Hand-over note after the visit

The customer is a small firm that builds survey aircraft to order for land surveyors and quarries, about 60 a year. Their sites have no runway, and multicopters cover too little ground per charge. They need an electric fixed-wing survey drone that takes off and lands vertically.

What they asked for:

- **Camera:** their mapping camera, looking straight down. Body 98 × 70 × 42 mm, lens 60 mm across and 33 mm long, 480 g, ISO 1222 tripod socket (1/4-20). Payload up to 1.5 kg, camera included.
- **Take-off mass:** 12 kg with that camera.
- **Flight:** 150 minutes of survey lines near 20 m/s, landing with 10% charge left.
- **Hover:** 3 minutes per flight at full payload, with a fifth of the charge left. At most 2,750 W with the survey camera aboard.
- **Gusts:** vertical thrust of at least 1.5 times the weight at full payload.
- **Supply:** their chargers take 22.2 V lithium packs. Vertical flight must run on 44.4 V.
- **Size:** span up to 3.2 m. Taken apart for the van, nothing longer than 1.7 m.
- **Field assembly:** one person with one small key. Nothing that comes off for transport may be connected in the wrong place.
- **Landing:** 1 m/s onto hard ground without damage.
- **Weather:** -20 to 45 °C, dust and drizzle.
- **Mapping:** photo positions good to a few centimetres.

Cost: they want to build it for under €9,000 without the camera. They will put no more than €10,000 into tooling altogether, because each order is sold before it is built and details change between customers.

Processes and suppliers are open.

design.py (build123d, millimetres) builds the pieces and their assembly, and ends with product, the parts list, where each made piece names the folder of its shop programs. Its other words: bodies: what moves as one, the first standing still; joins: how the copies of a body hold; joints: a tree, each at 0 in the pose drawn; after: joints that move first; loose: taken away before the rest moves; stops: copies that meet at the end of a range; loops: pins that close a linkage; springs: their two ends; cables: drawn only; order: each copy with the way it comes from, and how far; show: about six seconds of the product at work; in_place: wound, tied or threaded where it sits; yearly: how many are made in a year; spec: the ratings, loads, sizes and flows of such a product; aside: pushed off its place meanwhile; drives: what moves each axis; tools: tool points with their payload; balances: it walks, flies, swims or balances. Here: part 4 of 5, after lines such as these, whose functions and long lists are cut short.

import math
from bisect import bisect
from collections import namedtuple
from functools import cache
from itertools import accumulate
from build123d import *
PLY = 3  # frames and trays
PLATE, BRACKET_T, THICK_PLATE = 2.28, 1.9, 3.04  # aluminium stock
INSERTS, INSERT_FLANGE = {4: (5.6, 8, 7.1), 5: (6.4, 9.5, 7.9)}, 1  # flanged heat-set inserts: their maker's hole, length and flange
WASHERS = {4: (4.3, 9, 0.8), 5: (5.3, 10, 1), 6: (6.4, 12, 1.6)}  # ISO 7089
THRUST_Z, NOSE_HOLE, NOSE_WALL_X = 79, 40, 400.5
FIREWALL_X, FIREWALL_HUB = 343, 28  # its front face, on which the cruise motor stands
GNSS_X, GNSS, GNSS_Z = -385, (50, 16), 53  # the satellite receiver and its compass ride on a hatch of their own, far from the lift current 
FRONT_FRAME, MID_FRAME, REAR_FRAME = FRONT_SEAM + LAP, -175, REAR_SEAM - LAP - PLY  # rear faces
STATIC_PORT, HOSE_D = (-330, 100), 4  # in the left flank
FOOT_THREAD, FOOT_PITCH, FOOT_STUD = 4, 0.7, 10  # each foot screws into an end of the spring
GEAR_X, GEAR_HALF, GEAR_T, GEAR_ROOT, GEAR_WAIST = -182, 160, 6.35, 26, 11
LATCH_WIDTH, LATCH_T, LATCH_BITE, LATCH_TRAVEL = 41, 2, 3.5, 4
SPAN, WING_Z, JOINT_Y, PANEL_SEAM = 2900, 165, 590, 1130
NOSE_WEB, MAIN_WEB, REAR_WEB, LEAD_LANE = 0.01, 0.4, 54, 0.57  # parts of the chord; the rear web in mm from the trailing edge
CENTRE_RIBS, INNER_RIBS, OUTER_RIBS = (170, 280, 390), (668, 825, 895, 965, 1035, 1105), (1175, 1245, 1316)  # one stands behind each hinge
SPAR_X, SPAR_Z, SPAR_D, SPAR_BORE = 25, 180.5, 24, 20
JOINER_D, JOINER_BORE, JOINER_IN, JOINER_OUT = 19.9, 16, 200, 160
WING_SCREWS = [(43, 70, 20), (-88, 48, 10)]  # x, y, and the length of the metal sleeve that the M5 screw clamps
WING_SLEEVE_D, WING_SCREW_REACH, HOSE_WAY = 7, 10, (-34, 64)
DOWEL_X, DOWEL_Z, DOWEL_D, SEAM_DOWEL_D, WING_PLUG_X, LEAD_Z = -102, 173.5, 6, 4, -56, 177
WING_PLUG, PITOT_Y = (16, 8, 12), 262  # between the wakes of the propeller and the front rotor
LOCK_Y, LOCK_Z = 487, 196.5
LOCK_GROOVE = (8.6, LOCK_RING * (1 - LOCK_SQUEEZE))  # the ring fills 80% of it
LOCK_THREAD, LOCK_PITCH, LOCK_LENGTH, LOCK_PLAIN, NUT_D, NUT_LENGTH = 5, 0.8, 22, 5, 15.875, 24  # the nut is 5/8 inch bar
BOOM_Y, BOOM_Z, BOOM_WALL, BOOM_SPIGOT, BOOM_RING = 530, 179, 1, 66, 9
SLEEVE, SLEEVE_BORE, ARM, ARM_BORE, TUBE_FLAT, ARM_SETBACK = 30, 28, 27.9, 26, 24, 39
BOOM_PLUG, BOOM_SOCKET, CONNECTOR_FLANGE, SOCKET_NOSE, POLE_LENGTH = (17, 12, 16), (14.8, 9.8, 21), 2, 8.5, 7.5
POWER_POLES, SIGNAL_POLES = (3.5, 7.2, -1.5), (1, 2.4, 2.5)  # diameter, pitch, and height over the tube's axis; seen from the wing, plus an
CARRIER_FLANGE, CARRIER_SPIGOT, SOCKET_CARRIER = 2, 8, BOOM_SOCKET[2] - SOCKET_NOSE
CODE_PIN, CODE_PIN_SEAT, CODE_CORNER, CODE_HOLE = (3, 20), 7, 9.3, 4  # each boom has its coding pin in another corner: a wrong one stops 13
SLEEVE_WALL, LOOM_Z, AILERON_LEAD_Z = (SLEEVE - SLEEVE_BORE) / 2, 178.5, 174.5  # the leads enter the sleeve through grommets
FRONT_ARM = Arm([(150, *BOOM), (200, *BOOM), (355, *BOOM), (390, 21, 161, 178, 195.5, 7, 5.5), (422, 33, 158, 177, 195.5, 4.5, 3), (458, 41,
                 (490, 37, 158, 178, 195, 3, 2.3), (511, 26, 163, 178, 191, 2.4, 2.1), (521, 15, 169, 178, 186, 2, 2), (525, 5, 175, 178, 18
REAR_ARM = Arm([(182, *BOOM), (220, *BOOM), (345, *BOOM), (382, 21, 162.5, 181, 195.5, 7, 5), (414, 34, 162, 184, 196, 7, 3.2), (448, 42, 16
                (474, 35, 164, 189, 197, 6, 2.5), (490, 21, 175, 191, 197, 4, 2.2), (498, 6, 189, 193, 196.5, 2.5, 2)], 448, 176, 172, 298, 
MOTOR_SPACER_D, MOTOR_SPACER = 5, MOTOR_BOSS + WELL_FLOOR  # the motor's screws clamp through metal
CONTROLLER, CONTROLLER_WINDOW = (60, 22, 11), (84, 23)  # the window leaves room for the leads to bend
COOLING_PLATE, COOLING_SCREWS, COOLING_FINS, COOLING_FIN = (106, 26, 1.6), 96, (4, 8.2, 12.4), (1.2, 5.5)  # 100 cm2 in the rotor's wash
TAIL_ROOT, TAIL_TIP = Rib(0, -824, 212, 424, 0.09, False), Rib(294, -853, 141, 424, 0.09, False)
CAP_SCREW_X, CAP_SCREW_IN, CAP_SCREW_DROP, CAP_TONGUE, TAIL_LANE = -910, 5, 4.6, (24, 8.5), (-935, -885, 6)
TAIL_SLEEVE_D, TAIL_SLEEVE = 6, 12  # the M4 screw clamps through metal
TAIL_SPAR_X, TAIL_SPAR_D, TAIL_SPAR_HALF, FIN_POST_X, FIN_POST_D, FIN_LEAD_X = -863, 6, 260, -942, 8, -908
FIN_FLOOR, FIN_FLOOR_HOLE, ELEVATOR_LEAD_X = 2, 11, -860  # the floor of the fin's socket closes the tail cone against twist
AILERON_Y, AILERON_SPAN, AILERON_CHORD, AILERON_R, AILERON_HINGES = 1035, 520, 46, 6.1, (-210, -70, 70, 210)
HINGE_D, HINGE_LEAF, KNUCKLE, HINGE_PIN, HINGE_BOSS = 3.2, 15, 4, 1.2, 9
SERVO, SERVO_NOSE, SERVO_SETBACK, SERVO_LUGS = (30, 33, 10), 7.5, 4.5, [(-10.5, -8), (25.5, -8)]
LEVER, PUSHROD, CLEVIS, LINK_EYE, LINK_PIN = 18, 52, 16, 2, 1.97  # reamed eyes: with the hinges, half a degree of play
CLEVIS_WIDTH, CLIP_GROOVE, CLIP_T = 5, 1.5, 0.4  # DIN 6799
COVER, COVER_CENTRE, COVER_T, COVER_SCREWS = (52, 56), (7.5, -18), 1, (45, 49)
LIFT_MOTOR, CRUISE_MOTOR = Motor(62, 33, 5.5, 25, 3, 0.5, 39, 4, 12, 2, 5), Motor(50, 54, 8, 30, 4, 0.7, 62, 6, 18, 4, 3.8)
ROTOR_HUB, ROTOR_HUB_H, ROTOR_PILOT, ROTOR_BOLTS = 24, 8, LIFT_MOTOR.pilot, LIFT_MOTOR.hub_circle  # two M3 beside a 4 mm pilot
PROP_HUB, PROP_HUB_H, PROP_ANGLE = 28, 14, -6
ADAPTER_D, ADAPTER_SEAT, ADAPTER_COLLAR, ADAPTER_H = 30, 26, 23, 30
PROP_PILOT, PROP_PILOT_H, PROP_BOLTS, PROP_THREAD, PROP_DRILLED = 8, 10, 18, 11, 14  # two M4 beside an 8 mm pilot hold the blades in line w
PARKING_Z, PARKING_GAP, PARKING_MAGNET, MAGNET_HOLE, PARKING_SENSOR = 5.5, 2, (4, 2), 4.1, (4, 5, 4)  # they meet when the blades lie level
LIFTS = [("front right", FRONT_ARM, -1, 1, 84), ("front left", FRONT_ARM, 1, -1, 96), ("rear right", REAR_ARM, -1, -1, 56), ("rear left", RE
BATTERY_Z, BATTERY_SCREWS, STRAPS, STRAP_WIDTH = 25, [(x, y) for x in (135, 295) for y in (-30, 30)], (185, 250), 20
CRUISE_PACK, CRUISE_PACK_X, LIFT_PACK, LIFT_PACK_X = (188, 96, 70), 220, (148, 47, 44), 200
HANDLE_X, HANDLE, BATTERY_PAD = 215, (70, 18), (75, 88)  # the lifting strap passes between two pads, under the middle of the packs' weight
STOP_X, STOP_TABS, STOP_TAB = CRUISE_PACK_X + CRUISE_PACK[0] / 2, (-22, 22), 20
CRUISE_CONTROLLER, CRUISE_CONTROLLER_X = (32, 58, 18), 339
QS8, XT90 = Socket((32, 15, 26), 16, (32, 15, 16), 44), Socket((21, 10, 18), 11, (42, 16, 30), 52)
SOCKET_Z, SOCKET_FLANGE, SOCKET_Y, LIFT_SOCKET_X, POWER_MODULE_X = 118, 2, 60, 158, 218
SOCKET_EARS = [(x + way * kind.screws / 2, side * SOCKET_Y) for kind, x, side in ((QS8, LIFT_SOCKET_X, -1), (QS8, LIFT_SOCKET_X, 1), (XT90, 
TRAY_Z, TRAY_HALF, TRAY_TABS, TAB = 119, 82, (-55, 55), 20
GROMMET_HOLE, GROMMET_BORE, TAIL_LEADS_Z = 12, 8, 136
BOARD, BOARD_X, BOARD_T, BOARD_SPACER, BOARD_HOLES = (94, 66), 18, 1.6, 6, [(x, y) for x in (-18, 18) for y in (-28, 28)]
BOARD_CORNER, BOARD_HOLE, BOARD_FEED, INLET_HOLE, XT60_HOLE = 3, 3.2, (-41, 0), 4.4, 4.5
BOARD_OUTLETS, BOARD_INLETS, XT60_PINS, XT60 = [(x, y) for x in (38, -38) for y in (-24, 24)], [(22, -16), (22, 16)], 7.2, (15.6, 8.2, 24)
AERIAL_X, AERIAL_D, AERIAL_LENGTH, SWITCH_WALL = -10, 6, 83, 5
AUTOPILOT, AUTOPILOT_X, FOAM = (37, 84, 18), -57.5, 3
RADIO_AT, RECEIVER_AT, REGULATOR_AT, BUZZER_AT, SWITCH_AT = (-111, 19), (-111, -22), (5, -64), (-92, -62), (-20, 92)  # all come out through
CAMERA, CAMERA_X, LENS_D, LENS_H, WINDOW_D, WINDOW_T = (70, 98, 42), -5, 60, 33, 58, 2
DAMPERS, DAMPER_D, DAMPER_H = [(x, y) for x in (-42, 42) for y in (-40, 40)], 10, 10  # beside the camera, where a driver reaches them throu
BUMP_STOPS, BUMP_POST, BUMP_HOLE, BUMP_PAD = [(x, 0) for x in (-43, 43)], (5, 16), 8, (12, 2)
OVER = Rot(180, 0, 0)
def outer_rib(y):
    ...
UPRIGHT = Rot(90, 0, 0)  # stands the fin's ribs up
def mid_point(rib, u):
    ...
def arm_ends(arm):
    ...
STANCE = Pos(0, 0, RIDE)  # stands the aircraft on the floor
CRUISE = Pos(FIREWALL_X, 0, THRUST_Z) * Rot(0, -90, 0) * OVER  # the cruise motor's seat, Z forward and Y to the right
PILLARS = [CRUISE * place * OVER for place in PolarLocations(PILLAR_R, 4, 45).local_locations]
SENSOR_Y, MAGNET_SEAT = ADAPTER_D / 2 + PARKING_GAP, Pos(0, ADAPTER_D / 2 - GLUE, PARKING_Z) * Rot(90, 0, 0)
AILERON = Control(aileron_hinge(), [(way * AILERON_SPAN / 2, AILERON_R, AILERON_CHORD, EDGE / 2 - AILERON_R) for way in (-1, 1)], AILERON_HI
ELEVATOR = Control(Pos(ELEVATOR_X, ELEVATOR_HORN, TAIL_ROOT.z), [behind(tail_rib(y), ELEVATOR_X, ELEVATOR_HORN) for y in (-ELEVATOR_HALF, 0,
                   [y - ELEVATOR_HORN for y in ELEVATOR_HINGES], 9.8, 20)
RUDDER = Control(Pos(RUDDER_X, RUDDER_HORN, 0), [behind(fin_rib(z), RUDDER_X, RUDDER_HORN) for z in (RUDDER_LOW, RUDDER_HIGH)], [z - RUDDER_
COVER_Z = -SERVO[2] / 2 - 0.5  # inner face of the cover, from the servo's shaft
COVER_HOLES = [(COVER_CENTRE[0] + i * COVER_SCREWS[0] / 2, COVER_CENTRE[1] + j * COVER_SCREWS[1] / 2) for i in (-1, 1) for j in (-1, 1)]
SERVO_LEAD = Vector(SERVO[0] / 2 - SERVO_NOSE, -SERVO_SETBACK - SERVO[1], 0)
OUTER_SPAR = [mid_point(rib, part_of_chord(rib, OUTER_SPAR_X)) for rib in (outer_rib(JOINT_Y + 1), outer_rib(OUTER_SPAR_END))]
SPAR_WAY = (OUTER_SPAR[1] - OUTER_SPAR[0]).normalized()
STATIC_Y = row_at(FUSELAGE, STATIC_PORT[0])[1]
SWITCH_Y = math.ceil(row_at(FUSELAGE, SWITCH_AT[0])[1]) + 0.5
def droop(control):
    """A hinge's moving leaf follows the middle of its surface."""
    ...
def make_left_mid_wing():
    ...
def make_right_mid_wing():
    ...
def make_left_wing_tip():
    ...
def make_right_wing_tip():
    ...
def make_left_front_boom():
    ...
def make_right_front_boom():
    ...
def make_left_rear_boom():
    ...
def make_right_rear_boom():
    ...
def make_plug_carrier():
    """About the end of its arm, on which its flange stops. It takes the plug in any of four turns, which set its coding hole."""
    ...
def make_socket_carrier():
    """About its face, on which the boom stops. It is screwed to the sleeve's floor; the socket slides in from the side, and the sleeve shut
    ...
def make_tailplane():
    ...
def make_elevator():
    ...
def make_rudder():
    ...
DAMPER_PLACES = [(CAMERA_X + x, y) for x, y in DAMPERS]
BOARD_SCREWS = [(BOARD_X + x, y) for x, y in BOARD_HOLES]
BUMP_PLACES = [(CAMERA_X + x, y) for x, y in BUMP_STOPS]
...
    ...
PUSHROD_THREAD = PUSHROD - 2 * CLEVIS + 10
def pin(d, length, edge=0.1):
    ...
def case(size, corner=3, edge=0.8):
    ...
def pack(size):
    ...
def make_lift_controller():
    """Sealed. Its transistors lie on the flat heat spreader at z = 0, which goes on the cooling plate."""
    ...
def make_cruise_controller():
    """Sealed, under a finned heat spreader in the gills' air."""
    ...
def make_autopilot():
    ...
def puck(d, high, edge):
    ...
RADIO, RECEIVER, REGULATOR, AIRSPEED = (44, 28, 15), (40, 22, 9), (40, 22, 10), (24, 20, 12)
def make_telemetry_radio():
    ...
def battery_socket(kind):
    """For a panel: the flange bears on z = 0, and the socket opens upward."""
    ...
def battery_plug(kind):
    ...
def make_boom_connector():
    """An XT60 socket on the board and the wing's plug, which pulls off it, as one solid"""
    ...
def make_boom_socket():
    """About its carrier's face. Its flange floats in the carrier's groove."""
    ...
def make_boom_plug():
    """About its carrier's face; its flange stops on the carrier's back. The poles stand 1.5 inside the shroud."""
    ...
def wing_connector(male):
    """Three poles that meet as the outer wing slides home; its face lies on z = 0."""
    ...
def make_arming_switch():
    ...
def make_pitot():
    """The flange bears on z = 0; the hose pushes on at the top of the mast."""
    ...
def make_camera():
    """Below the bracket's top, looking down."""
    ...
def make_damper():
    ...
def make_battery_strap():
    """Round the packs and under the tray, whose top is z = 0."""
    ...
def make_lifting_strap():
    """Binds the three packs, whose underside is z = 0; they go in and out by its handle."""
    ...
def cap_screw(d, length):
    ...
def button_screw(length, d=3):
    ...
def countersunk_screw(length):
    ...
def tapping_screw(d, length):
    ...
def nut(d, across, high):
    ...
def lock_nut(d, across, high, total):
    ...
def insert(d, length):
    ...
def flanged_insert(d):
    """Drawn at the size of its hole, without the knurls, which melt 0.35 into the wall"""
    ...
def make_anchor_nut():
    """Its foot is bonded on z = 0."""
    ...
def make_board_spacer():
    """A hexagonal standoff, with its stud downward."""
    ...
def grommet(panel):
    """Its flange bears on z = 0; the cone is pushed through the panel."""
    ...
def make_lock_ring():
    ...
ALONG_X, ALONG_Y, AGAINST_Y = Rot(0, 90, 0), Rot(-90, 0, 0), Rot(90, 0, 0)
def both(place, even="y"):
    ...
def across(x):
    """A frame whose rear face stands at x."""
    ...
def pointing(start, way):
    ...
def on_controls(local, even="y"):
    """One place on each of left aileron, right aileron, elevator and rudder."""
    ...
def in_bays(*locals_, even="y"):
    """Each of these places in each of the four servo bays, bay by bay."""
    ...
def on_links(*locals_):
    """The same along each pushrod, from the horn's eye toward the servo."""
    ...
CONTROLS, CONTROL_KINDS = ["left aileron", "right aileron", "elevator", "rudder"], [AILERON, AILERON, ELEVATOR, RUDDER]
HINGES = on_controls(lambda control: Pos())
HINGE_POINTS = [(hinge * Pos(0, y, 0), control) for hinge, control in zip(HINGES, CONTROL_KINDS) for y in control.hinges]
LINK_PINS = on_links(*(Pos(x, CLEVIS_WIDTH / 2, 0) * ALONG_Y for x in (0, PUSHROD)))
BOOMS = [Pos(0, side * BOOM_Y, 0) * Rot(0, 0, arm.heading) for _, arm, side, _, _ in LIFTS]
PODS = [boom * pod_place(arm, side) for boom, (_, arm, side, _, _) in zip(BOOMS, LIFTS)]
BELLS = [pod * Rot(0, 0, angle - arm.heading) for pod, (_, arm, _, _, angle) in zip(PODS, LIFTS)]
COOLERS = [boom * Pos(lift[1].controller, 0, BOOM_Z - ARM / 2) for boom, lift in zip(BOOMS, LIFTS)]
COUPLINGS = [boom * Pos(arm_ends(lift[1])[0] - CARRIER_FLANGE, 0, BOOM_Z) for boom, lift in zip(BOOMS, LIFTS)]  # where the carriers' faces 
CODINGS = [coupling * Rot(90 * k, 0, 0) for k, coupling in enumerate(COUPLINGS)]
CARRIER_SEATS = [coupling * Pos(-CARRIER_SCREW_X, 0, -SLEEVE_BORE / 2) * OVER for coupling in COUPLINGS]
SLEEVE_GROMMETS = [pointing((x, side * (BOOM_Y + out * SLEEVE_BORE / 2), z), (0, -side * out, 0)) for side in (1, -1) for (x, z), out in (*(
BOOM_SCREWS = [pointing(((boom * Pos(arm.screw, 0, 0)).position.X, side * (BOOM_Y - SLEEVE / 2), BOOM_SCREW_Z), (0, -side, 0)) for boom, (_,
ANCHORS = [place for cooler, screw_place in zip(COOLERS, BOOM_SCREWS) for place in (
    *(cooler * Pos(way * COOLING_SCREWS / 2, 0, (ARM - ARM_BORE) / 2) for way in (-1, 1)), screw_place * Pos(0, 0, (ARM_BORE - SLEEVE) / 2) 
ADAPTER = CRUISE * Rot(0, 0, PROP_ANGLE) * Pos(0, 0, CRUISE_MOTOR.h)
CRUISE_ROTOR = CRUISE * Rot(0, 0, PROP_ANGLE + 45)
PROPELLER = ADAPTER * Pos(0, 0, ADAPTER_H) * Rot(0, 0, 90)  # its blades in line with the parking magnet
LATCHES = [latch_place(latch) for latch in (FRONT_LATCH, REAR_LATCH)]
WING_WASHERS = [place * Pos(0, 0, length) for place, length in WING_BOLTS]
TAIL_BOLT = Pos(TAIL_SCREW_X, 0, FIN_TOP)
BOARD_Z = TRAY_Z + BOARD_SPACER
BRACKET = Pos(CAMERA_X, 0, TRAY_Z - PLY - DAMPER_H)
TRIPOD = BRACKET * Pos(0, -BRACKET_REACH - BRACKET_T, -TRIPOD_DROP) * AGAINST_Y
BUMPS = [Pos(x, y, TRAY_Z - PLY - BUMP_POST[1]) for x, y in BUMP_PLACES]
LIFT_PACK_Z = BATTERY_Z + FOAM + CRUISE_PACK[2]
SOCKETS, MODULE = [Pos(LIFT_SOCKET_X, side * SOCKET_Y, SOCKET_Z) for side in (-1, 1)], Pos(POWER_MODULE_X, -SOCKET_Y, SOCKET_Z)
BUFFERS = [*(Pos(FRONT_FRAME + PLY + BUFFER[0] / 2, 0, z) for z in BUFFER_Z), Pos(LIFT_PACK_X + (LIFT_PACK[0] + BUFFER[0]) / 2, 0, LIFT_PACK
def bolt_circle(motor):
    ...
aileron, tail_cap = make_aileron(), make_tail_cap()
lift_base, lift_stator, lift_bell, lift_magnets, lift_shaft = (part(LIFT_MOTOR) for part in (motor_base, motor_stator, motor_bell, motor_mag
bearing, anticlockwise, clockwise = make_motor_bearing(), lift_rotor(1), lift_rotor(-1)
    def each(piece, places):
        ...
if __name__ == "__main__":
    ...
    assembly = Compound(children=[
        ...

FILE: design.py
        *each(cap_screw(5, WING_SCREWS[0][2] + WING_SCREW_REACH), [place * Pos(0, 0, WASHERS[5][2]) for place in WING_WASHERS[:2]]),  # Front wing screw
        *each(cap_screw(5, WING_SCREWS[1][2] + WING_SCREW_REACH), [place * Pos(0, 0, WASHERS[5][2]) for place in WING_WASHERS[2:]]),  # Rear wing screw
        STANCE * make_left_mid_wing(),  # Left mid wing-1
        STANCE * make_right_mid_wing(),  # Right mid wing-1
        STANCE * make_left_wing_tip(),  # Left wing tip-1
        STANCE * make_right_wing_tip(),  # Right wing tip-1
        *each(make_outer_spar(), both(pointing(OUTER_SPAR[0], SPAR_WAY))),  # Outer spar
        *each(make_wing_joiner(), both(Pos(SPAR_X, JOINT_Y, SPAR_Z), "x")),  # Wing joiner
        *each(make_joiner_nut(), both(Pos(SPAR_X, LOCK_Y, SPAR_Z) * ALONG_Y * Rot(0, 0, 90))),  # Joiner nut
        *each(make_wing_lock(), both(Pos(SPAR_X, LOCK_Y, LOCK_Z))),  # Wing lock
        *each(make_lock_ring(), both(Pos(SPAR_X, LOCK_Y, LOCK_Z - LOCK_GROOVE[1] / 2))),  # Lock ring
        *each(pin(DOWEL_D, 36), both(Pos(DOWEL_X, JOINT_Y - 18, DOWEL_Z) * ALONG_Y)),  # Wing dowel
        *each(wing_connector(False), both(Pos(WING_PLUG_X, JOINT_Y, LEAD_Z) * AGAINST_Y)),  # Wing socket
        *each(wing_connector(True), both(Pos(WING_PLUG_X, JOINT_Y, LEAD_Z) * ALONG_Y)),  # Wing plug
        STANCE * Pos(HOSE_WAY[0], PITOT_Y, WING_Z) * make_pitot(),  # Pitot-1
        *each(make_boom_sleeve(), both(Pos(0, BOOM_Y, 0))),  # Boom sleeve
        *each(boom_arm(FRONT_ARM), BOOMS[:2]),  # Front arm
        *each(boom_arm(REAR_ARM), BOOMS[2:]),  # Rear arm
        STANCE * BOOMS[0] * make_right_front_boom(),  # Right front boom-1
        STANCE * BOOMS[1] * make_left_front_boom(),  # Left front boom-1
        STANCE * BOOMS[2] * make_right_rear_boom(),  # Right rear boom-1
        STANCE * BOOMS[3] * make_left_rear_boom(),  # Left rear boom-1
        *each(grommet(SLEEVE_WALL), SLEEVE_GROMMETS),  # Sleeve grommet
        *each(make_socket_carrier(), COUPLINGS),  # Socket carrier
        *each(insert(3, 6), CARRIER_SEATS),  # Carrier insert
        *each(button_screw(6), [seat * Pos(0, 0, SLEEVE_WALL) for seat in CARRIER_SEATS]),  # Carrier screw
        *each(pin(*CODE_PIN), [coding * Pos(-CODE_PIN_SEAT, CODE_CORNER, CODE_CORNER) * ALONG_X for coding in CODINGS]),  # Coding pin
        *each(make_boom_socket(), COUPLINGS),  # Boom socket
        *each(make_plug_carrier(), [coding * Pos(CARRIER_FLANGE, 0, 0) for coding in CODINGS]),  # Plug carrier
        *each(make_boom_plug(), COUPLINGS),  # Boom plug
        *each(make_anchor_nut(), ANCHORS),  # Anchor nut
        *each(button_screw(8), BOOM_SCREWS),  # Boom screw
        *each(lift_base, PODS),  # Lift motor base
        *each(lift_stator, PODS),  # Lift motor stator
        *each(bearing, [pod * Pos(0, 0, z) for pod in PODS for z in bearing_places(LIFT_MOTOR)]),  # Lift motor bearing
        *each(lift_bell, BELLS),  # Lift motor bell
        *each(lift_magnets, BELLS),  # Lift motor magnets
        *each(lift_shaft, BELLS),  # Lift motor shaft
        *each(washer(3.2, MOTOR_SPACER_D, MOTOR_SPACER), [pod * bolt * OVER for pod in PODS for bolt in bolt_circle(LIFT_MOTOR)]),  # Motor spacer
        *each(make_motor_plate(), [pod * Pos(0, 0, -MOTOR_SPACER) * OVER for pod in PODS]),  # Motor plate
        *each(cap_screw(3, 12), [pod * bolt * Pos(0, 0, -MOTOR_SPACER - PLATE) * OVER for pod in PODS for bolt in bolt_circle(LIFT_MOTOR)]),  # Lift motor screw
        *each(anticlockwise, [bell * Pos(0, 0, LIFT_MOTOR.h) for bell, lift in zip(BELLS, LIFTS) if lift[3] > 0]),  # Anticlockwise rotor
        *each(clockwise, [bell * Pos(0, 0, LIFT_MOTOR.h) for bell, lift in zip(BELLS, LIFTS) if lift[3] < 0]),  # Clockwise rotor
        *each(make_rotor_clamp(), [bell * Pos(0, 0, LIFT_MOTOR.h + ROTOR_HUB_H) for bell in BELLS]),  # Rotor clamp
        *each(button_screw(16), [bell * Pos(way * ROTOR_BOLTS / 2, 0, LIFT_MOTOR.h + ROTOR_HUB_H + THICK_PLATE) for bell in BELLS for way in (1, -1)]),  # Rotor screw
        *each(make_lift_controller(), COOLERS),  # Lift controller
        *each(make_cooling_plate(), COOLERS),  # Cooling plate
        *each(button_screw(8), [cooler * Pos(way * COOLING_SCREWS / 2, 0, -COOLING_PLATE[2]) * OVER for cooler in COOLERS for way in (1, -1)]),  # Cooling plate screw
        STANCE * CRUISE * OVER * make_firewall(),  # Firewall-1
        *each(flanged_insert(4), PILLARS),  # Firewall insert
        *each(cap_screw(4, 10), [pillar * Pos(0, 0, THICK_PLATE) for pillar in PILLARS]),  # Firewall screw
        STANCE * CRUISE * motor_base(CRUISE_MOTOR),  # Cruise motor base-1
        STANCE * CRUISE * motor_stator(CRUISE_MOTOR),  # Cruise motor stator-1
        *each(bearing, [CRUISE * Pos(0, 0, z) for z in bearing_places(CRUISE_MOTOR)]),  # Cruise motor bearing
        STANCE * CRUISE_ROTOR * motor_bell(CRUISE_MOTOR),  # Cruise motor bell-1
        STANCE * CRUISE_ROTOR * motor_magnets(CRUISE_MOTOR),  # Cruise motor magnets-1
        STANCE * CRUISE_ROTOR * motor_shaft(CRUISE_MOTOR),  # Cruise motor shaft-1
        *each(cap_screw(4, 10), [CRUISE * bolt * Pos(0, 0, -THICK_PLATE) * OVER for bolt in bolt_circle(CRUISE_MOTOR)]),  # Cruise motor screw
        STANCE * ADAPTER * make_propeller_adapter(),  # Propeller adapter-1
        *each(countersunk_screw(35), [CRUISE_ROTOR * bolt * Pos(0, 0, CRUISE_MOTOR.h + ADAPTER_H) for bolt in hub_bolts(CRUISE_MOTOR)]),  # Adapter screw
        STANCE * ADAPTER * MAGNET_SEAT * pin(*PARKING_MAGNET, edge=0.05),  # Parking magnet-1
        STANCE * Pos(NOSE_WALL_X + PARKING_SENSOR[2], -SENSOR_Y - PARKING_SENSOR[1] / 2, THRUST_Z) * Rot(0, -90, 0) * case(PARKING_SENSOR, 0.6, 0.3),  # Parking sensor-1
        STANCE * PROPELLER * make_cruise_propeller(),  # Cruise propeller-1
        STANCE * ADAPTER * Pos(0, 0, ADAPTER_H + PROP_HUB_H) * make_propeller_washer(),  # Propeller washer-1
        *each(button_screw(25, 4), [ADAPTER * Pos(way * PROP_BOLTS / 2, 0, ADAPTER_H + PROP_HUB_H + PLATE) for way in (1, -1)]),  # Propeller screw
        STANCE * Pos(CRUISE_CONTROLLER_X, 0, BATTERY_Z) * make_cruise_controller(),  # Cruise controller-1
        STANCE * make_tailplane(),  # Tailplane-1

        STANCE * Pos(TAIL_SPAR_X, -TAIL_SPAR_HALF, TAIL_ROOT.z) * ALONG_Y * make_tail_spar(),  # Tail spar-1
        *each(tail_cap, both(Pos(TAIL_SPAR_X, TAIL_TIP.y, TAIL_ROOT.z), "z")),  # Tail cap
        *each(tapping_screw(2.2, 6.5), both(Pos(CAP_SCREW_X, TAIL_TIP.y - CAP_SCREW_IN, TAIL_ROOT.z - CAP_SCREW_DROP) * OVER)),  # Tail cap screw
        STANCE * TAIL_BOLT * flanged_insert(4),  # Tail insert-1
        STANCE * TAIL_BOLT * washer(WASHERS[4][0], TAIL_SLEEVE_D, TAIL_SLEEVE),  # Tail sleeve-1
        STANCE * TAIL_BOLT * Pos(0, 0, TAIL_SLEEVE) * washer(*WASHERS[4]),  # Tail washer-1
        STANCE * TAIL_BOLT * Pos(0, 0, TAIL_SLEEVE + WASHERS[4][2]) * cap_screw(4, 20),  # Tail screw-1
        *each(aileron, HINGES[:2]),  # Aileron
        STANCE * HINGES[2] * make_elevator(),  # Elevator-1
        STANCE * HINGES[3] * make_rudder(),  # Rudder-1
        *each(make_hinge_root(), [place for place, _ in HINGE_POINTS]),  # Hinge root
        *each(make_hinge_leaf(), [place * droop(control) for place, control in HINGE_POINTS]),  # Hinge leaf
        *each(make_horn(), on_controls(lambda control: AGAINST_Y, "z")),  # Horn
        *each(make_servo_case(), in_bays(Pos(), even="z")),  # Servo case
        *each(make_servo_arm(), in_bays(Pos(), even="x")),  # Servo arm
        *each(tapping_screw(2.2, 6.5), in_bays(*(Pos(x, y - SERVO_SETBACK, -1) * OVER for x, y in SERVO_LUGS))),  # Servo screw
        *each(make_servo_cover(), in_bays(Pos(0, 0, COVER_Z - COVER_T / 2), even="z")),  # Servo cover
        *each(tapping_screw(2.2, 6.5), in_bays(*(Pos(x, y, COVER_Z - COVER_T) * OVER for x, y in COVER_HOLES))),  # Cover screw
        *each(make_clevis(), on_links(Pos(), Pos(PUSHROD, 0, 0) * Rot(0, 0, 180))),  # Clevis
        *each(pin(2, PUSHROD_THREAD), on_links(Pos((PUSHROD - PUSHROD_THREAD) / 2, 0, 0) * ALONG_X)),  # Pushrod
        *each(nut(2, 4, 1.6), on_links(Pos(CLEVIS, 0, 0) * ALONG_X, Pos(PUSHROD - CLEVIS, 0, 0) * Rot(0, -90, 0))),  # Clevis nut
        *each(make_clevis_pin(), LINK_PINS),  # Clevis pin
        *each(make_clevis_clip(), [place * Pos(0, 0, -CLEVIS_WIDTH - CLIP_T - 0.075) for place in LINK_PINS]),  # Clevis clip
        STANCE * Pos(0, 0, BATTERY_Z - PLY) * make_battery_tray(),  # Battery tray-1
        STANCE * across(STOP_X) * Pos(0, BATTERY_Z) * make_battery_stop(),  # Battery stop-1
        *each(insert(3, 6), [Pos(x, y, BATTERY_Z - PLY) for x, y in BATTERY_SCREWS]),  # Tray insert
        *each(countersunk_screw(8), [Pos(x, y, BATTERY_Z) for x, y in BATTERY_SCREWS]),  # Tray screw
        *each(make_battery_pad(), [Pos(HANDLE_X, 0, BATTERY_Z) * Rot(0, 0, angle) for angle in (0, 180)]),  # Battery pad
        STANCE * Pos(CRUISE_PACK_X, 0, BATTERY_Z + FOAM) * pack(CRUISE_PACK),  # Cruise battery-1
        *each(pack(LIFT_PACK), [Pos(LIFT_PACK_X, side * (CRUISE_PACK[1] - LIFT_PACK[1]) / 2, LIFT_PACK_Z) for side in (-1, 1)]),  # Lift battery
        *each(make_battery_strap(), [Pos(x, 0, BATTERY_Z) for x in STRAPS]),  # Battery strap
        STANCE * Pos(HANDLE_X, 0, BATTERY_Z + FOAM) * make_lifting_strap(),  # Lifting strap-1
        *each(make_pack_buffer(), BUFFERS),  # Pack buffer
        *each(battery_socket(QS8), SOCKETS),  # Battery socket
        STANCE * MODULE * battery_socket(XT90),  # Power module-1
        *each(insert(3, 6), [Pos(x, y, SOCKET_Z) for x, y in SOCKET_EARS]),  # Socket insert
        *each(button_screw(8), [Pos(x, y, SOCKET_Z + SOCKET_FLANGE) for x, y in SOCKET_EARS]),  # Socket screw
        *each(battery_plug(QS8), [socket * Pos(0, 0, SOCKET_FLANGE) for socket in SOCKETS]),  # Battery plug
        STANCE * MODULE * Pos(0, 0, SOCKET_FLANGE) * battery_plug(XT90),  # Cruise plug-1
        STANCE * Pos(0, 0, TRAY_Z - PLY) * make_avionics_tray(),  # Avionics tray-1
        *each(make_tray_rib(), [Pos(0, y + PLY / 2, TRAY_Z - PLY) * UPRIGHT for y in TRAY_TABS]),  # Tray rib
        STANCE * Pos(BOARD_X, 0, BOARD_Z) * make_power_board(),  # Power board-1
        *each(make_boom_connector(), [Pos(BOARD_X + x, y, BOARD_Z + BOARD_T) for x, y in BOARD_OUTLETS]),  # Boom connector
        *each(make_board_spacer(), [Pos(x, y, TRAY_Z) for x, y in BOARD_SCREWS]),  # Board spacer
        *each(button_screw(6), [Pos(x, y, BOARD_Z + BOARD_T) for x, y in BOARD_SCREWS]),  # Board screw
        *each(lock_nut(3, 5.5, 2.4, 4), [Pos(x, y, TRAY_Z - PLY) * OVER for x, y in BOARD_SCREWS]),  # Board nut
        STANCE * Pos(AUTOPILOT_X, 0, TRAY_Z) * make_damping_pad(),  # Damping pad-1
        STANCE * Pos(AUTOPILOT_X, 0, TRAY_Z + FOAM) * make_autopilot(),  # Autopilot-1
        STANCE * Pos(GNSS_X, 0, GNSS_Z) * puck(*GNSS, 5),  # Satellite receiver-1
        STANCE * Pos(*RADIO_AT, TRAY_Z) * make_telemetry_radio(),  # Telemetry radio-1
        STANCE * Pos(*RECEIVER_AT, TRAY_Z) * case(RECEIVER),  # Control receiver-1
        STANCE * Pos(*REGULATOR_AT, TRAY_Z) * case(REGULATOR),  # Servo regulator-1
        STANCE * Pos(*HOSE_WAY, TRAY_Z) * case(AIRSPEED),  # Airspeed sensor-1
        STANCE * Pos(*BUZZER_AT, TRAY_Z) * puck(12, 9, 1),  # Buzzer-1
        STANCE * Pos(SWITCH_AT[0], SWITCH_Y, SWITCH_AT[1]) * ALONG_Y * make_arming_switch(),  # Arming switch-1
        STANCE * Pos(SWITCH_AT[0], SWITCH_Y - SWITCH_WALL, SWITCH_AT[1]) * AGAINST_Y * nut(12, 15, 3.5),  # Switch nut-1
        *each(grommet(PLY), [Pos(*SWITCH_WAY, TRAY_Z), Pos(*CAMERA_WAY, TRAY_Z), Pos(REAR_FRAME + PLY, 0, TAIL_LEADS_Z) * ALONG_X]),  # Grommet
        STANCE * BRACKET * make_camera_bracket(),  # Camera bracket-1
        STANCE * BRACKET * make_camera(),  # Camera-1
        STANCE * TRIPOD * washer(*WASHERS[6]),  # Camera washer-1
        STANCE * TRIPOD * Pos(0, 0, WASHERS[6][2]) * cap_screw(6.35, 7.9),  # Camera screw-1
        *each(make_damper(), [BRACKET * Pos(x, y) for x, y in DAMPERS]),  # Damper
        *each(button_screw(6), [*(BRACKET * Pos(x, y, -BRACKET_T) * OVER for x, y in DAMPERS), *(Pos(x, y, TRAY_Z) for x, y in DAMPER_PLACES)]),  # Damper screw
        *each(washer(3, *BUMP_POST), BUMPS),  # Bump post
        *each(make_bump_pad(), BUMPS),  # Bump pad
        *each(washer(3.2, BUMP_PAD[0], 1), [bump * OVER for bump in BUMPS]),  # Bump washer
        *each(button_screw(8), [*(bump * Pos(0, 0, -1) * OVER for bump in BUMPS), *(Pos(x, y, TRAY_Z) for x, y in BUMP_PLACES)]),  # Bump screw
    ])


# ---------------------------------------------------------------- the product

WHITE, DARK, BLACK, METAL, PLYWOOD = "#f0f0ee paint", "#3a3c46 paint", "black plastic", "aluminium", "plywood"
CARBON, BLACK_STEEL, STAINLESS = "#25262c plastic", "blackened steel", "stainless steel"
UPWARD, DOWNWARD, FORE, AFT, LEFT, RIGHT = (0, 0, 1), (0, 0, -1), (1, 0, 0), (-1, 0, 0), (0, 1, 0), (0, -1, 0)


def folder(name):
    return name.lower().replace(" ", "_")


def made(material, finish, *names, **words):
    return {name: {"folder": folder(name), "material": material, "finish": finish, **words} for name in names}


def unit(name, grams, finish=BLACK, **words):
    return {"bought": name, "grams": grams, "finish": finish, **words}


def thread(d, pitch, start, end, male=False):
    return {"male": male, "d": d, "pitch": pitch, "from": list(start), "to": list(end)}


def motor_pieces(kind, name, motor, grams):
    bolts = [thread(motor.bolt, motor.pitch, bolt.position, bolt.position + (0, 0, motor.base)) for bolt in bolt_circle(motor)]
    hub = [thread(3, 0.5, bolt.position + (0, 0, motor.h), bolt.position + (0, 0, motor.h - CAP_T - 2.8)) for bolt in hub_bolts(motor)]
    parts = {"base": ("#1c1c1f paint", bolts), "stator": ("copper", []), "bearing": ("steel", []), "bell": ("#1c1c1f paint", hub), "magnets": ("nickel", []), "shaft": ("steel", [])}
    return {f"{kind} motor {part}": unit(name, mass, finish, **({"threads": threads} if threads else {})) for (part, (finish, threads)), mass in zip(parts.items(), grams)}


def melted_in(d, pitch, grams):
    hole, length, _ = INSERTS[d]
    return unit(f"flanged heat-set insert M{d} x {length}, knurled {hole + 0.7:.1f} for a {hole} hole", grams, "brass", material="brass", threads=[thread(d, pitch, (0, 0, 0), (0, 0, -length))])


def n(name, *numbers):
    return [f"{name}-{k}" for k in numbers]


def nth(name, k, count):
    """The copies of set k, where each set has count."""
    return n(name, *range(count * (k - 1) + 1, count * k + 1))


def spot(place):
    """Where a place on the aircraft lies above the floor."""
    return list((STANCE * place).position)


def way_of(place, local):
    return tuple((place * Pos(*local)).position - place.position)


def put(copies, way, travel):
    return {"put": [copies] if isinstance(copies, str) else copies, "from": list(way), "travel": travel}


def group(name, first, *steps):
    return {"group": name, "steps": [{"put": [first]}, *steps]}


def turn(name, place, local=(0, 0, 1), on="airframe", **words):
    return {"name": name, "type": "hinge", "on": on, "moves": name, "at": spot(place), "axis": list(way_of(place, local)), **words}


def lead(d, colour, *corners):
    """A cable over its corners, each rounded."""
    points = [Vector(corner) for corner in corners]
    legs = [b - a for a, b in zip(points, points[1:])]
    ways, room = [leg.normalized() for leg in legs], [leg.length * (0.95 if k in (0, len(legs) - 1) else 0.5) for k, leg in enumerate(legs)]
    through = [(points[0], ways[0])]
    for k, (corner, before, after) in enumerate(zip(points[1:], ways, ways[1:])):
        reach = min(max(3.8 * d * math.tan(math.radians(before.get_angle(after)) / 2), d), room[k], room[k + 1])
        through += [(corner - before * reach, before), (corner + after * reach, after)]
    through.append((points[-1], ways[-1]))
    kept = [through[0], *(b for a, b in zip(through, through[1:]) if (b[0] - a[0]).dot(b[1]) > 0.1)]
    return {"d": d, "finish": f"{colour} rubber", "through": [["airframe", [round(v, 2) for v in spot(Pos(at))], [round(v, 3) for v in way]] for at, way in kept]}


def ribbon(kind, beside, *corners):
    """Cores that run side by side over the corners. beside: how they lie at the start."""
    (d, colours), points, side = kind, [Vector(corner) for corner in corners], Vector(beside)
    ways = [(b - a).normalized() for a, b in zip(points, points[1:])]
    shifts = [side]
    for before, after in zip(ways, ways[1:]):
        shifts.append(side - before * (side.dot(after) / (1 + before.dot(after))))
        side -= (before + after) * (side.dot(after) / (1 + before.dot(after)))
    shifts.append(side)
    return [lead(d, colour, *(point + shift * (k - (len(colours) - 1) / 2) * (d + 0.1) for point, shift in zip(points, shifts))) for k, colour in enumerate(colours)]


SERVO_CORES, SENSOR_CORES, SIGNAL_PAIR = (1.3, ("brown", "red", "orange")), (1.1, ("black", "red", "white")), (1.1, ("black", "white"))
SUPPLY_PAIR, FEED_CORES = (1.9, ("black", "red")), (1.3, ("black", "white", "red"))
DATA_CORES, MODULE_CORES = (1.1, ("black", "white", "blue", "red")), (1.3, ("black", "white", "blue", "red"))
FOUR, TWO, SIX = (1, 2, 3, 4), (1, 2), range(1, 7)
ROTORS = [f"{lift[0]} rotor" for lift in LIFTS]
ROTOR_COPIES = ["Anticlockwise rotor-1", "Clockwise rotor-1", "Clockwise rotor-2", "Anticlockwise rotor-2"]
BOOM_NAMES = ["Right front boom", "Left front boom", "Right rear boom", "Left rear boom"]
BOOM_COPIES, ARM_COPIES = [f"{name}-1" for name in BOOM_NAMES], [*n("Front arm", *TWO), *n("Rear arm", *TWO)]
SURFACES = [*n("Aileron", *TWO), "Elevator-1", "Rudder-1"]
HINGE_NUMBERS = [range(last - len(control.hinges) + 1, last + 1) for control, last in zip(CONTROL_KINDS, accumulate(len(control.hinges) for control in CONTROL_KINDS))]
HINGE_HOSTS = [*(f"{side} {'wing tip' if AILERON_Y + sign * y > PANEL_SEAM else 'mid wing'}-1" for side, sign in (("Left", 1), ("Right", -1)) for y in AILERON.hinges),
               *["Tailplane-1"] * len(ELEVATOR.hinges), *["Fin-1"] * len(RUDDER.hinges)]
SIDES = [(1, "Left", 1), (2, "Right", -1)]
THROWS = [control.throw for control in CONTROL_KINDS]
SERVO_SHAFTS, LINK_EYES = in_bays(Pos()), on_links(Pos(), Pos(PUSHROD, 0, 0))
LATCH_NAMES = ["front latch", "rear latch"]
LATCH_COPIES = [[f"{name.capitalize()}-1", f"Latch washer-{k}", f"Latch screw-{k}"] for k, name in zip(TWO, LATCH_NAMES)]
LATCHES_OPEN = {copy: list(way_of(place, (-LATCH_TRAVEL, 0, 0))) for copies, place in zip(LATCH_COPIES, LATCHES) for copy in copies}


def motor_copies(kind, k):
    return [*(f"{kind} motor {part}-{k}" for part in ("base", "stator", "bell", "magnets", "shaft")), *nth(f"{kind} motor bearing", k, 2)]


def servo_steps(k):
    out = way_of(SERVO_SHAFTS[k - 1], DOWNWARD)
    return [put([f"Servo case-{k}", f"Servo arm-{k}"], out, 30), put(nth("Servo screw", k, 2), out, 20), put(f"Servo cover-{k}", out, 30), put(nth("Cover screw", k, 4), out, 15)]


def surface_steps(k):
    """Hinges, horn and pushrod of one control surface."""
    hinge, link = HINGES[k - 1], LINK_EYES[2 * k - 2]
    ends = [put(nth(part, k, 2)[end], way_of(link, way), 12) for part in ("Clevis nut", "Clevis") for end, way in enumerate((AFT, FORE))]
    points = [put([f"Hinge leaf-{i}", f"Hinge root-{i}"], way_of(hinge * droop(CONTROL_KINDS[k - 1]), FORE), 30) for i in HINGE_NUMBERS[k - 1]]
    return [group(CONTROLS[k - 1], SURFACES[k - 1], *points), put(f"@{CONTROLS[k - 1]}", way_of(hinge, AFT), 100), put(f"Horn-{k}", way_of(hinge, DOWNWARD), 20), *servo_steps(k),
            group(f"link {k}", f"Pushrod-{k}", *ends), put(f"@link {k}", way_of(link, DOWNWARD), 20), put(nth("Clevis pin", k, 2), way_of(LINK_PINS[2 * k - 2], UPWARD), 8),
            put(nth("Clevis clip", k, 2), way_of(link, AFT), 5)]


def outer_wing_steps(k, side, sign):
    """The lock is the jig: it holds the nut while that is bonded in the joiner, and the waxed joiner in the spar while the wing is bonded on it."""
    inboard, outboard, along = (0, -sign, 0), (0, sign, 0), (SPAR_WAY.X, sign * SPAR_WAY.Y, SPAR_WAY.Z)
    return [group(f"joiner {k}", f"Wing joiner-{k}", put(f"Joiner nut-{k}", inboard, 130)), put(f"@joiner {k}", outboard, 220), put(f"Lock ring-{k}", UPWARD, 10), put(f"Wing lock-{k}", UPWARD, 40),
            group(f"{side} wing", f"{side} mid wing-1", put(f"Outer spar-{k}", along, 560), put(f"Seam dowel-{k + 1}", along, 20), put(f"{side} wing tip-1", along, 220),
                  *surface_steps(k), put([f"Wing dowel-{k}", f"Wing plug-{k}"], inboard, 30)),
            put(f"@{side} wing", outboard, 180)]


def half_wing_steps(k, side):
    """The grommets go in from inside the sleeve, by its nearer mouth."""
    grommets = [{"put": [copy], "path": [list(way_of(place, (0, 0, 10))), [math.copysign(160, place.position.X), 0, 0]]} for copy, place in zip(nth("Sleeve grommet", k, 4), SLEEVE_GROMMETS[4 * k - 4:])]
    return group(f"{side} half", f"{side} centre wing-1", put(f"Boom sleeve-{k}", FORE, 340), *grommets, put([f"Front wing sleeve-{k}", f"Rear wing sleeve-{k}"], UPWARD, 35))


def socket_steps(k):
    """A socket is soldered to its leads outside the sleeve, and pushed in with its carrier."""
    out = way_of(BOOMS[k - 1], FORE)
    return [group(f"socket {k}", f"Socket carrier-{k}", put(f"Carrier insert-{k}", DOWNWARD, 10), put(f"Coding pin-{k}", out, 10), put(f"Boom socket-{k}", way_of(BOOMS[k - 1], LEFT), 30)),
            put(f"@socket {k}", out, 90), put(f"Carrier screw-{k}", DOWNWARD, 12)]


def boom_steps(k):
    """A boom is built and wired on the bench, and plugs in whole."""
    out, back, up, down = (way_of(BOOMS[k - 1], FORE), way_of(BOOMS[k - 1], AFT), way_of(PODS[k - 1], UPWARD), way_of(PODS[k - 1], DOWNWARD))
    inner, outer, flank = nth("Anchor nut", k, 3)
    return [group(f"controller {k}", f"Cooling plate-{k}", put(f"Lift controller-{k}", UPWARD, 10)), group(f"plug {k}", f"Plug carrier-{k}", put(f"Boom plug-{k}", out, 20)),
            group(f"boom {k}", ARM_COPIES[k - 1], put(inner, out, 180), put(outer, out, 80), put(flank, back, 70), put(f"@plug {k}", back, 20), put(BOOM_COPIES[k - 1], out, 280),
                  put(f"@controller {k}", DOWNWARD, 25), put(nth("Cooling plate screw", k, 2), DOWNWARD, 15),
                  put(nth("Motor spacer", k, 4), up, 30), put(motor_copies("Lift", k), up, 50), put(f"Motor plate-{k}", down, 30), put(nth("Lift motor screw", k, 4), down, 30)),
            put(f"@boom {k}", out, 90), put(f"Boom screw-{k}", way_of(BOOM_SCREWS[k - 1], UPWARD), 15)]

def harness():
    top, board_top, cables = TRAY_Z + FOAM + AUTOPILOT[2] - 1, BOARD_Z + BOARD_T, []
    pilot_rear, pilot_front, pilot_side = AUTOPILOT_X - AUTOPILOT[0] / 2, AUTOPILOT_X + AUTOPILOT[0] / 2, AUTOPILOT[1] / 2

    # Lift packs, their series link and the board's inlets. Each lead has its return beside it, so that the lift current spans no loop: minus crosses under the link, and goes aft over plus
    pack_top, plug_top, socket_low = LIFT_PACK_Z + LIFT_PACK[2], SOCKET_Z + SOCKET_FLANGE + QS8.plug[2], SOCKET_Z - QS8.body[2]
    pins, (way_x, way_y), pitch, link_x, link_z = [LIFT_SOCKET_X + way * QS8.pins / 2 for way in (1, -1)], PACK_WAY, 6.5, 104, 80
    for side, (_, inlet_y), colours in zip((-1, 1), BOARD_INLETS, (("black", "red"), ("red", "black"))):
        x, y, z = way_x - side * pitch / 2, side * SOCKET_Y, link_z - pitch * (1 + (side > 0))
        for pin_x, colour in zip(pins, colours):
            cables.append(lead(6.3, colour, (pin_x - 16, side * 22, pack_top), (pin_x - 16, side * 22, plug_top + 21), (pin_x, y, plug_top + 21), (pin_x, y, plug_top)))
        to_the_left = [(link_x, y, z)] * (side < 0) + [(link_x, way_y, z)]
        cables.append(lead(6.3, colours[0], (pins[0], y, socket_low), (pins[0], y, z), *to_the_left, (x, way_y, z), (x, way_y, 153), (x, inlet_y, 153), (way_x, inlet_y, board_top)))
    cables.append(lead(6.3, "black", (pins[1], -SOCKET_Y, socket_low), *((x, side * SOCKET_Y, link_z) for side in (-1, 1) for x in (pins[1], link_x)[::-side]), (pins[1], SOCKET_Y, socket_low)))

    # Through the centre wing and the sleeves' grommets to the booms' sockets; from their plugs over the cooling plates' screws to the lift controllers, and on to the motors
    power_z, signal_z, controller_z = BOOM_Z + POWER_POLES[2], BOOM_Z + SIGNAL_POLES[2], BOOM_Z - ARM / 2 + CONTROLLER[2] - 2.5
    for (_, arm, side, _, _), (x, y), boom, pod in zip(LIFTS, BOARD_OUTLETS, BOOMS, PODS):
        lane_x, face = BOARD_X + x, arm_ends(arm)[0] - CARRIER_FLANGE
        socket, plug, inlet, outlet = face - SOCKET_CARRIER, face + BOOM_PLUG[2], arm.controller - CONTROLLER[0] / 2, arm.controller + CONTROLLER[0] / 2

        def in_boom(*corners):
            return [(boom * Pos(corner)).position for corner in corners]

        for way, colour in ((1, "red"), (-1, "black")):
            pole_y, pin_x, close_x = -way * POWER_POLES[1] / 2, lane_x + way * side * XT60_PINS / 2, lane_x + way * side * 1.65
            pole, = in_boom((socket, pole_y, power_z))
            cables.append(lead(3.2, colour, (pin_x, y, board_top + XT60[2]), (pin_x, y, power_z), (close_x, y + side * 36, power_z), (close_x, pole.Y, power_z), pole))
            cables.append(lead(3.2, colour, *in_boom((plug, pole_y, power_z), (inlet - 16, pole_y, power_z), (inlet - 4, pole_y, controller_z), (inlet, pole_y, controller_z))))
        rise_y, beside = side * (6 if x > 0 else 13), way_of(boom, RIGHT)
        cables += ribbon(SIGNAL_PAIR, beside, *in_boom((socket, 0, signal_z)), (lane_x, side * BOOM_Y, signal_z), (lane_x, rise_y, signal_z), (lane_x, rise_y, 160), (-46, rise_y, 160), (-46, rise_y, top))
        cables += ribbon(SIGNAL_PAIR, beside, *in_boom((plug, 0, signal_z), (inlet - 20, 0, signal_z), (inlet - 3, 0, controller_z), (inlet, 0, controller_z)))
        for y, colour in ((-3.5, "red"), (0, "blue"), (3.5, "black")):
            corners = in_boom((outlet, y, controller_z), (outlet + 4, y, controller_z), (outlet + 16, y, power_z), (outlet + 40, y, power_z))
            cables.append(lead(3.2, colour, *corners, *((pod * Pos(reach, y, 3)).position for reach in (-50, 10 - LIFT_MOTOR.d / 2))))

    # Cruise pack, power module, cruise controller and motor
    plug_top, module_low, controller_top = SOCKET_Z + SOCKET_FLANGE + XT90.plug[2], SOCKET_Z - XT90.body[2], BATTERY_Z + CRUISE_CONTROLLER[2]
    for way, colour in ((1, "red"), (-1, "black")):
        x, y, inlet = POWER_MODULE_X + way * XT90.pins / 2, -36.5 - way * XT90.pins / 2, CRUISE_CONTROLLER_X - 7 + 3 * way
        cables.append(lead(4.5, colour, (300, y, LIFT_PACK_Z), (300, y, plug_top + 15), (x, -SOCKET_Y, plug_top + 15), (x, -SOCKET_Y, plug_top)))
        cables.append(lead(4, colour, (x, -SOCKET_Y, module_low), (x, -SOCKET_Y, 41 + 3 * way), (295, -58, 37 + 3 * way), (inlet, -50, 34 + 3 * way), (inlet, -CRUISE_CONTROLLER[1] / 2, 33 + 2.5 * way)))
    phase_x, sensor_x = FIREWALL_X + CRUISE_MOTOR.base / 2 + 1, NOSE_WALL_X + PARKING_SENSOR[2] / 2

    def into_the_controller(x):
        return [(x, -42, 56), (x, -38, controller_top - 2.5), (x, -CRUISE_CONTROLLER[1] / 2, controller_top - 2.5)]

    cables += [
        *(lead(4, colour, (phase_x, 4.1 * k, THRUST_Z - 17), (phase_x, 4.1 * k, controller_top)) for k, colour in zip((-1, 0, 1), ("red", "blue", "black"))),
        *ribbon(SENSOR_CORES, UPWARD, (sensor_x, -SENSOR_Y - PARKING_SENSOR[1], THRUST_Z), (sensor_x, -28.5, THRUST_Z), (392, -36, THRUST_Z), (CRUISE_CONTROLLER_X + 1, -56, THRUST_Z), *into_the_controller(CRUISE_CONTROLLER_X + 1)),
        *ribbon(SIGNAL_PAIR, UPWARD, (-64, -pilot_side, 135.5), (-64, -83, 135.5), (115, -83, 135.5), (115, -83, 66), (280, -73, 66), *into_the_controller(CRUISE_CONTROLLER_X - 12)),
        *ribbon(MODULE_CORES, FORE, (POWER_MODULE_X - 18, -SOCKET_Y, module_low), (POWER_MODULE_X - 18, -SOCKET_Y, 82), (180, -77, 82), (106, -77, 82), (106, -77, 131.5), (-54, -77, 131.5), (-54, -pilot_side, 131.5)),
        *ribbon(SUPPLY_PAIR, FORE, (POWER_MODULE_X - 12, -SOCKET_Y, module_low), (POWER_MODULE_X - 12, -SOCKET_Y, 75), (180, -70, 75), (97, -70, 75), (97, -70, 126.5), (REGULATOR_AT[0] + REGULATOR[0] / 2, -70, 126.5)),
        *ribbon(SUPPLY_PAIR, LEFT, (REGULATOR_AT[0] - REGULATOR[0] / 2, REGULATOR_AT[1], 126), (-46, REGULATOR_AT[1], 126), (-46, -pilot_side, 126)),
        *ribbon(FEED_CORES, LEFT, (BOARD_X + BOARD_FEED[0], 0, board_top), (BOARD_X + BOARD_FEED[0], 0, 137), (pilot_front, 0, 137)),
    ]

    # Servos
    servos = [place.position for place in in_bays(Pos(*SERVO_LEAD), Pos(*(SERVO_LEAD + (0, -17, 0))))]
    for k, _, side in SIDES:
        under_the_boom_leads = ((16, top), (16, AILERON_LEAD_Z - 1), (BOOM_Y + 24, AILERON_LEAD_Z - 1), (BOOM_Y + 40, LEAD_Z), (JOINT_Y - WING_PLUG[2], LEAD_Z))
        cables += ribbon(SERVO_CORES, FORE, *((WING_PLUG_X, side * y, z) for y, z in under_the_boom_leads))
        ribs = [mid_point(outer_rib(y), LEAD_LANE) for y in (INNER_RIBS[0], INNER_RIBS[3] + 3)]
        cables += ribbon(SERVO_CORES, FORE, *((WING_PLUG_X, side * (JOINT_Y + y), LEAD_Z) for y in (WING_PLUG[2], 30)), *((p.X, side * p.Y, p.Z) for p in ribs), servos[2 * k - 1], servos[2 * k - 2])
    elevator, rudder = servos[4], servos[6]

    def down_the_cone(y):
        """Beside the radios, and one over the other through the rear frame's grommet."""
        beside, z = math.copysign(pilot_side - 4, y), TAIL_LEADS_Z - math.copysign(1, y)
        return [(pilot_rear, beside, 131), (MID_FRAME - 25, beside, 131), (REAR_FRAME + 40, 0, z), (REAR_FRAME - 20, 0, z), (-780, y / 3, z - 1)]

    cables += ribbon(SERVO_CORES, LEFT, *down_the_cone(10), (rudder.X, 2.6, 136), (rudder.X, 2.6, 205), rudder)
    cables += ribbon(SERVO_CORES, LEFT, *down_the_cone(-7), (ELEVATOR_LEAD_X, -2, 137), (ELEVATOR_LEAD_X, -2, 300), (FIN_LEAD_X, 0, 385), (FIN_LEAD_X, 0, TAIL_ROOT.z - 1), (FIN_LEAD_X, 12, TAIL_ROOT.z - 1), elevator)

    # Sensors, radios, switch, camera, and the hoses of pitot and static port
    camera_rear, switch_z, (static_x, static_z) = CAMERA_X - CAMERA[0] / 2, SWITCH_AT[1], STATIC_PORT
    (hose_x, hose_y), hose_z = HOSE_WAY, TRAY_Z + AIRSPEED[2]
    cables += [
        *ribbon(DATA_CORES, LEFT, (pilot_rear, 0, 130), (MID_FRAME - 40, 0, 130), (GNSS_X + 60, 0, GNSS_Z + 7), (GNSS_X + GNSS[0] / 2, 0, GNSS_Z + 7)),
        *ribbon(DATA_CORES, LEFT, (pilot_rear, RADIO_AT[1], 129), (RADIO_AT[0] + RADIO[0] / 2, RADIO_AT[1], 129)),
        *ribbon(SENSOR_CORES, LEFT, (pilot_rear, RECEIVER_AT[1], 126), (RECEIVER_AT[0] + RECEIVER[0] / 2, RECEIVER_AT[1], 126)),
        *ribbon(SIGNAL_PAIR, FORE, (-70, -pilot_side, 125), (-70, BUZZER_AT[1], 125), (BUZZER_AT[0] + 6, BUZZER_AT[1], 125)),
        *ribbon(SENSOR_CORES, FORE, (-57, pilot_side, 126), (-57, hose_y, 126), (hose_x - AIRSPEED[0] / 2, hose_y, 126)),
        *ribbon(SIGNAL_PAIR, FORE, (SWITCH_AT[0], SWITCH_Y - 18, switch_z), (SWITCH_AT[0], SWITCH_WAY[1], switch_z), (*SWITCH_WAY, switch_z), (*SWITCH_WAY, 132), (SWITCH_WAY[0], pilot_side, 132)),
        *ribbon(SENSOR_CORES, LEFT, (camera_rear, 40, 80), (-55, 40, 80), (-72, CAMERA_WAY[1], 80), (*CAMERA_WAY, 80), (*CAMERA_WAY, 126), (CAMERA_WAY[0], 52, 126), (-71, 52, 126), (-71, pilot_side, 126)),
        lead(HOSE_D, "light grey", (hose_x + 3, hose_y, hose_z), (hose_x + 3, hose_y, LEAD_Z), (hose_x + 3, PITOT_Y - 3, LEAD_Z)),
        lead(HOSE_D, "light grey", (hose_x - 3, hose_y, hose_z), (hose_x - 3, hose_y, 144), (MID_FRAME - 20, 50, 144), (static_x + 40, 50, static_z), (static_x, 50, static_z), (static_x, STATIC_Y - 2, static_z)),
    ]
    return cables


HINGE_NAME = f"pinned nylon hinge point {HINGE_D} x {2 * HINGE_LEAF}"
SERVO_NAME = "digital wing servo 30 x 10 x 35, 8.4 V, 0.9 N m, metal gears 300:1, ball-raced output"
PACKS = ["Cruise battery-1", *n("Lift battery", *TWO)]
ON_TRAY = ["Damping pad-1", "Telemetry radio-1", "Control receiver-1", "Servo regulator-1", "Airspeed sensor-1", "Buzzer-1"]

product = {
    "name": "Lift-plus-cruise VTOL survey drone",
    "yearly": 60,
    "balances": True,
    "pieces": {
        **made("PA12", WHITE, "Nose", inside=BLACK),
        **made("PA12", WHITE, "Centre fuselage", "Tail cone", "Fin", "Deck hatch", "Belly hatch", "Receiver hatch", "Left centre wing", "Right centre wing", "Left mid wing", "Right mid wing",
               "Left wing tip", "Right wing tip", *BOOM_NAMES, "Tailplane", "Tail cap", "Aileron", "Elevator", "Rudder"),
        **made("PA12", DARK, "Front latch", "Rear latch"),
        **made("PA12", "white plastic", "Socket carrier", "Plug carrier"),
        **made("plywood", PLYWOOD, "Front frame", "Mid frame", "Rear frame", "Avionics tray", "Tray rib", "Battery tray", "Battery stop"),
        **made("aluminium 6061-T6", "black anodised aluminium", "Firewall", "Motor plate", "Rotor clamp", "Horn", "Spar yoke"),
        **made("aluminium 6061-T6", METAL, "Propeller washer"),
        **made("aluminium 6063-T6", METAL, "Cooling plate"),
        **made("aluminium 7075-T6", "black anodised aluminium", "Gear spring",
               threads=[thread(FOOT_THREAD, FOOT_PITCH, (0, side * GEAR_HALF, GEAR_T), (0, side * GEAR_HALF, 0)) for side in (1, -1)]),
        **made("rubber", "black rubber", "Gear pad", "Bump pad"),
        **made("aluminium 5052-H32", "black anodised aluminium", "Camera bracket"),
        **made("aluminium 7075-T6", METAL, "Propeller adapter", threads=[thread(4, 0.7, (way * PROP_BOLTS / 2, 0, ADAPTER_H), (way * PROP_BOLTS / 2, 0, ADAPTER_H - PROP_THREAD)) for way in (1, -1)]),
        **made("stainless steel 303", BLACK_STEEL, "Wing lock", threads=[thread(LOCK_THREAD, LOCK_PITCH, (0, 0, -LOCK_LENGTH), (0, 0, -LOCK_PLAIN), True)]),
        **made("aluminium 6061-T6", METAL, "Joiner nut", threads=[thread(LOCK_THREAD, LOCK_PITCH, (-JOINER_BORE / 2, 0, 0), (JOINER_BORE / 2, 0, 0))]),
        **made("stainless steel 304", STAINLESS, "Latch spring"),
        **made("ASA", "#f0f0ee plastic", "Servo cover"),
        **made("acrylic", "clear", "Camera window"),
        **made("foam", "black foam", "Damping pad", "Battery pad", "Pack buffer"),
        **made("FR4", "green", "Power board"),
        "Main spar": unit("roll-wrapped carbon tube 24 x 20 x 1172, half its plies at 45 degrees, slotted and notched", 249, CARBON, material="carbon fibre"),
        "Boom sleeve": unit("square carbon tube 30 x 28 x 332, drilled and slotted", 52, CARBON, material="carbon fibre"),
        "Front arm": unit("ground square carbon tube 28 x 26 x 334, drilled and slotted", 48, CARBON, material="carbon fibre"),
        "Rear arm": unit("ground square carbon tube 28 x 26 x 293, drilled and slotted", 42, CARBON, material="carbon fibre"),
        "Wing joiner": unit("ground carbon tube 20 x 16 x 360, drilled", 61, CARBON, material="carbon fibre"),
        "Outer spar": unit("roll-wrapped carbon tube 16 x 13 x 729", 77, CARBON, material="carbon fibre"),
        "Tail spar": unit("carbon tube 6 x 4 x 520", 13, CARBON, material="carbon fibre"),
        "Fin post": unit("carbon tube 8 x 6 x 292", 10, CARBON, material="carbon fibre"),
        **motor_pieces("Lift", "brushless outrunner motor 62 x 33, 12N14P, 290 rpm/V, 44.4 V, 2000 W", LIFT_MOTOR, (34, 129, 4, 63, 40, 8)),
        **motor_pieces("Cruise", "brushless outrunner motor 50 x 54, 12N14P, 380 rpm/V, 22.2 V, 1300 W", CRUISE_MOTOR, (40, 200, 4, 78, 57, 17)),
        "Anticlockwise rotor": unit("carbon propeller 15 x 5 inch, anticlockwise, rated 70 N", 26, "#33353f plastic", material="carbon fibre"),
        "Clockwise rotor": unit("carbon propeller 15 x 5 inch, clockwise, rated 70 N", 26, "#33353f plastic", material="carbon fibre"),
        "Cruise propeller": unit("beech propeller 17 x 10 inch, lacquered, bore 8 and two holes at 18", 48, "beech", material="beech"),
        "Lift controller": unit("brushless speed controller 60 V 60 A, sensorless, with input capacitors and active braking", 36),
        "Cruise controller": unit("brushless speed controller 35 V 80 A, sensorless, with input capacitors, a current limit, active braking and a propeller parking input", 78),
        "Parking sensor": unit("Hall switch 5 V 0.03 W, potted, on its lead", 0.5),
        "Parking magnet": {"bought": "MAGNET {}x{}".format(*PARKING_MAGNET)},
        "Servo case": unit(SERVO_NAME, 26, METAL),
        "Servo arm": unit(SERVO_NAME, 2, "#c0281e paint"),
        "Hinge root": unit(HINGE_NAME, 0.2, "#f0f0ee plastic", material="PA6"),
        "Hinge leaf": unit(HINGE_NAME, 0.15, "#f0f0ee plastic", material="PA6"),
        "Clevis": unit("steel clevis M2 x 16", 1.3, "steel", material="steel", threads=[thread(2, 0.4, (CLEVIS, 0, 0), (9, 0, 0))]),
        "Clevis pin": unit("clevis pin 2 x 6.3, with head and groove", 0.2, "steel", material="steel"),
        "Clevis clip": {"bought": f"DIN6799 {CLIP_GROOVE}", "finish": BLACK_STEEL},
        "Pushrod": unit(f"steel pushrod M2 x {PUSHROD_THREAD}, threaded through", 0.6, "steel", material="steel", threads=[thread(2, 0.4, (0, 0, 0), (0, 0, PUSHROD_THREAD), True)]),
        "Cruise battery": unit("lithium battery pack 6S 22.2 V 30 Ah, with protection board, fuse and thermistor", 2550, "#3b4a66 plastic"),
        "Lift battery": unit("lithium polymer battery pack 6S 22.2 V 5 Ah 45C, with protection board, fuse and thermistor", 720, "#8d9096 plastic"),
        "Battery strap": unit("hook-and-loop strap 20 x 500", 9, "black fabric", material="fabric"),
        "Lifting strap": unit("hook-and-loop strap 20 x 500, with a handle", 12, "#c0281e fabric", material="fabric"),
        "Battery socket": unit("QS8 panel socket, 110 A, 180 A for a minute", 20),
        "Battery plug": unit("QS8-S anti-spark plug, 110 A, 180 A for a minute", 24),
        "Cruise plug": unit("XT90-S anti-spark plug, 45 A, 90 A for a minute", 9, "yellow plastic"),
        "Boom connector": unit("XT60 board socket with its plug, 30 A, 60 A for a minute", 7, "yellow plastic"),
        "Boom socket": unit("blind-mating socket with floating flange, polarised, two poles 40 A, 60 A for a minute, and two signal poles", 5, "yellow plastic"),
        "Boom plug": unit("blind-mating plug with guiding shroud, polarised, two poles 40 A, 60 A for a minute, and two signal poles", 5, "yellow plastic"),
        "Wing socket": unit("wing root socket, 3 poles, 5 A", 2, "green plastic"),
        "Wing plug": unit("wing root plug, 3 poles, 5 A", 2, "green plastic"),
        "Power module": unit("power module 35 V 90 A, current sensor and 5.2 V 3 A regulator, flanged XT90 socket", 45),
        "Servo regulator": unit("step-down regulator module 35 V to 8.4 V 10 A", 22),
        "Autopilot": unit("autopilot 5 V 2.5 W, with two inertial units, barometer, two supply inputs and 14 outputs", 60, "#2c2f36 paint"),
        "Satellite receiver": unit("RTK satellite receiver with compass, 5 V 1 W", 48),
        "Telemetry radio": unit("telemetry radio 900 MHz 5 V 4 W, with aerial", 38),
        "Control receiver": unit("control receiver 2.4 GHz 5 V 0.3 W", 12),
        "Airspeed sensor": unit("differential pressure sensor 5 V 0.1 W", 8),
        "Pitot": unit("underwing pitot probe 5 x 66", 9, METAL),
        "Buzzer": unit("buzzer 5 V 0.15 W", 2),
        "Arming switch": unit("arming push switch 12 mm, sealed, 5 V", 6, "red plastic", threads=[thread(12, 0.75, (0, 0, 0), (0, 0, -13), True)]),
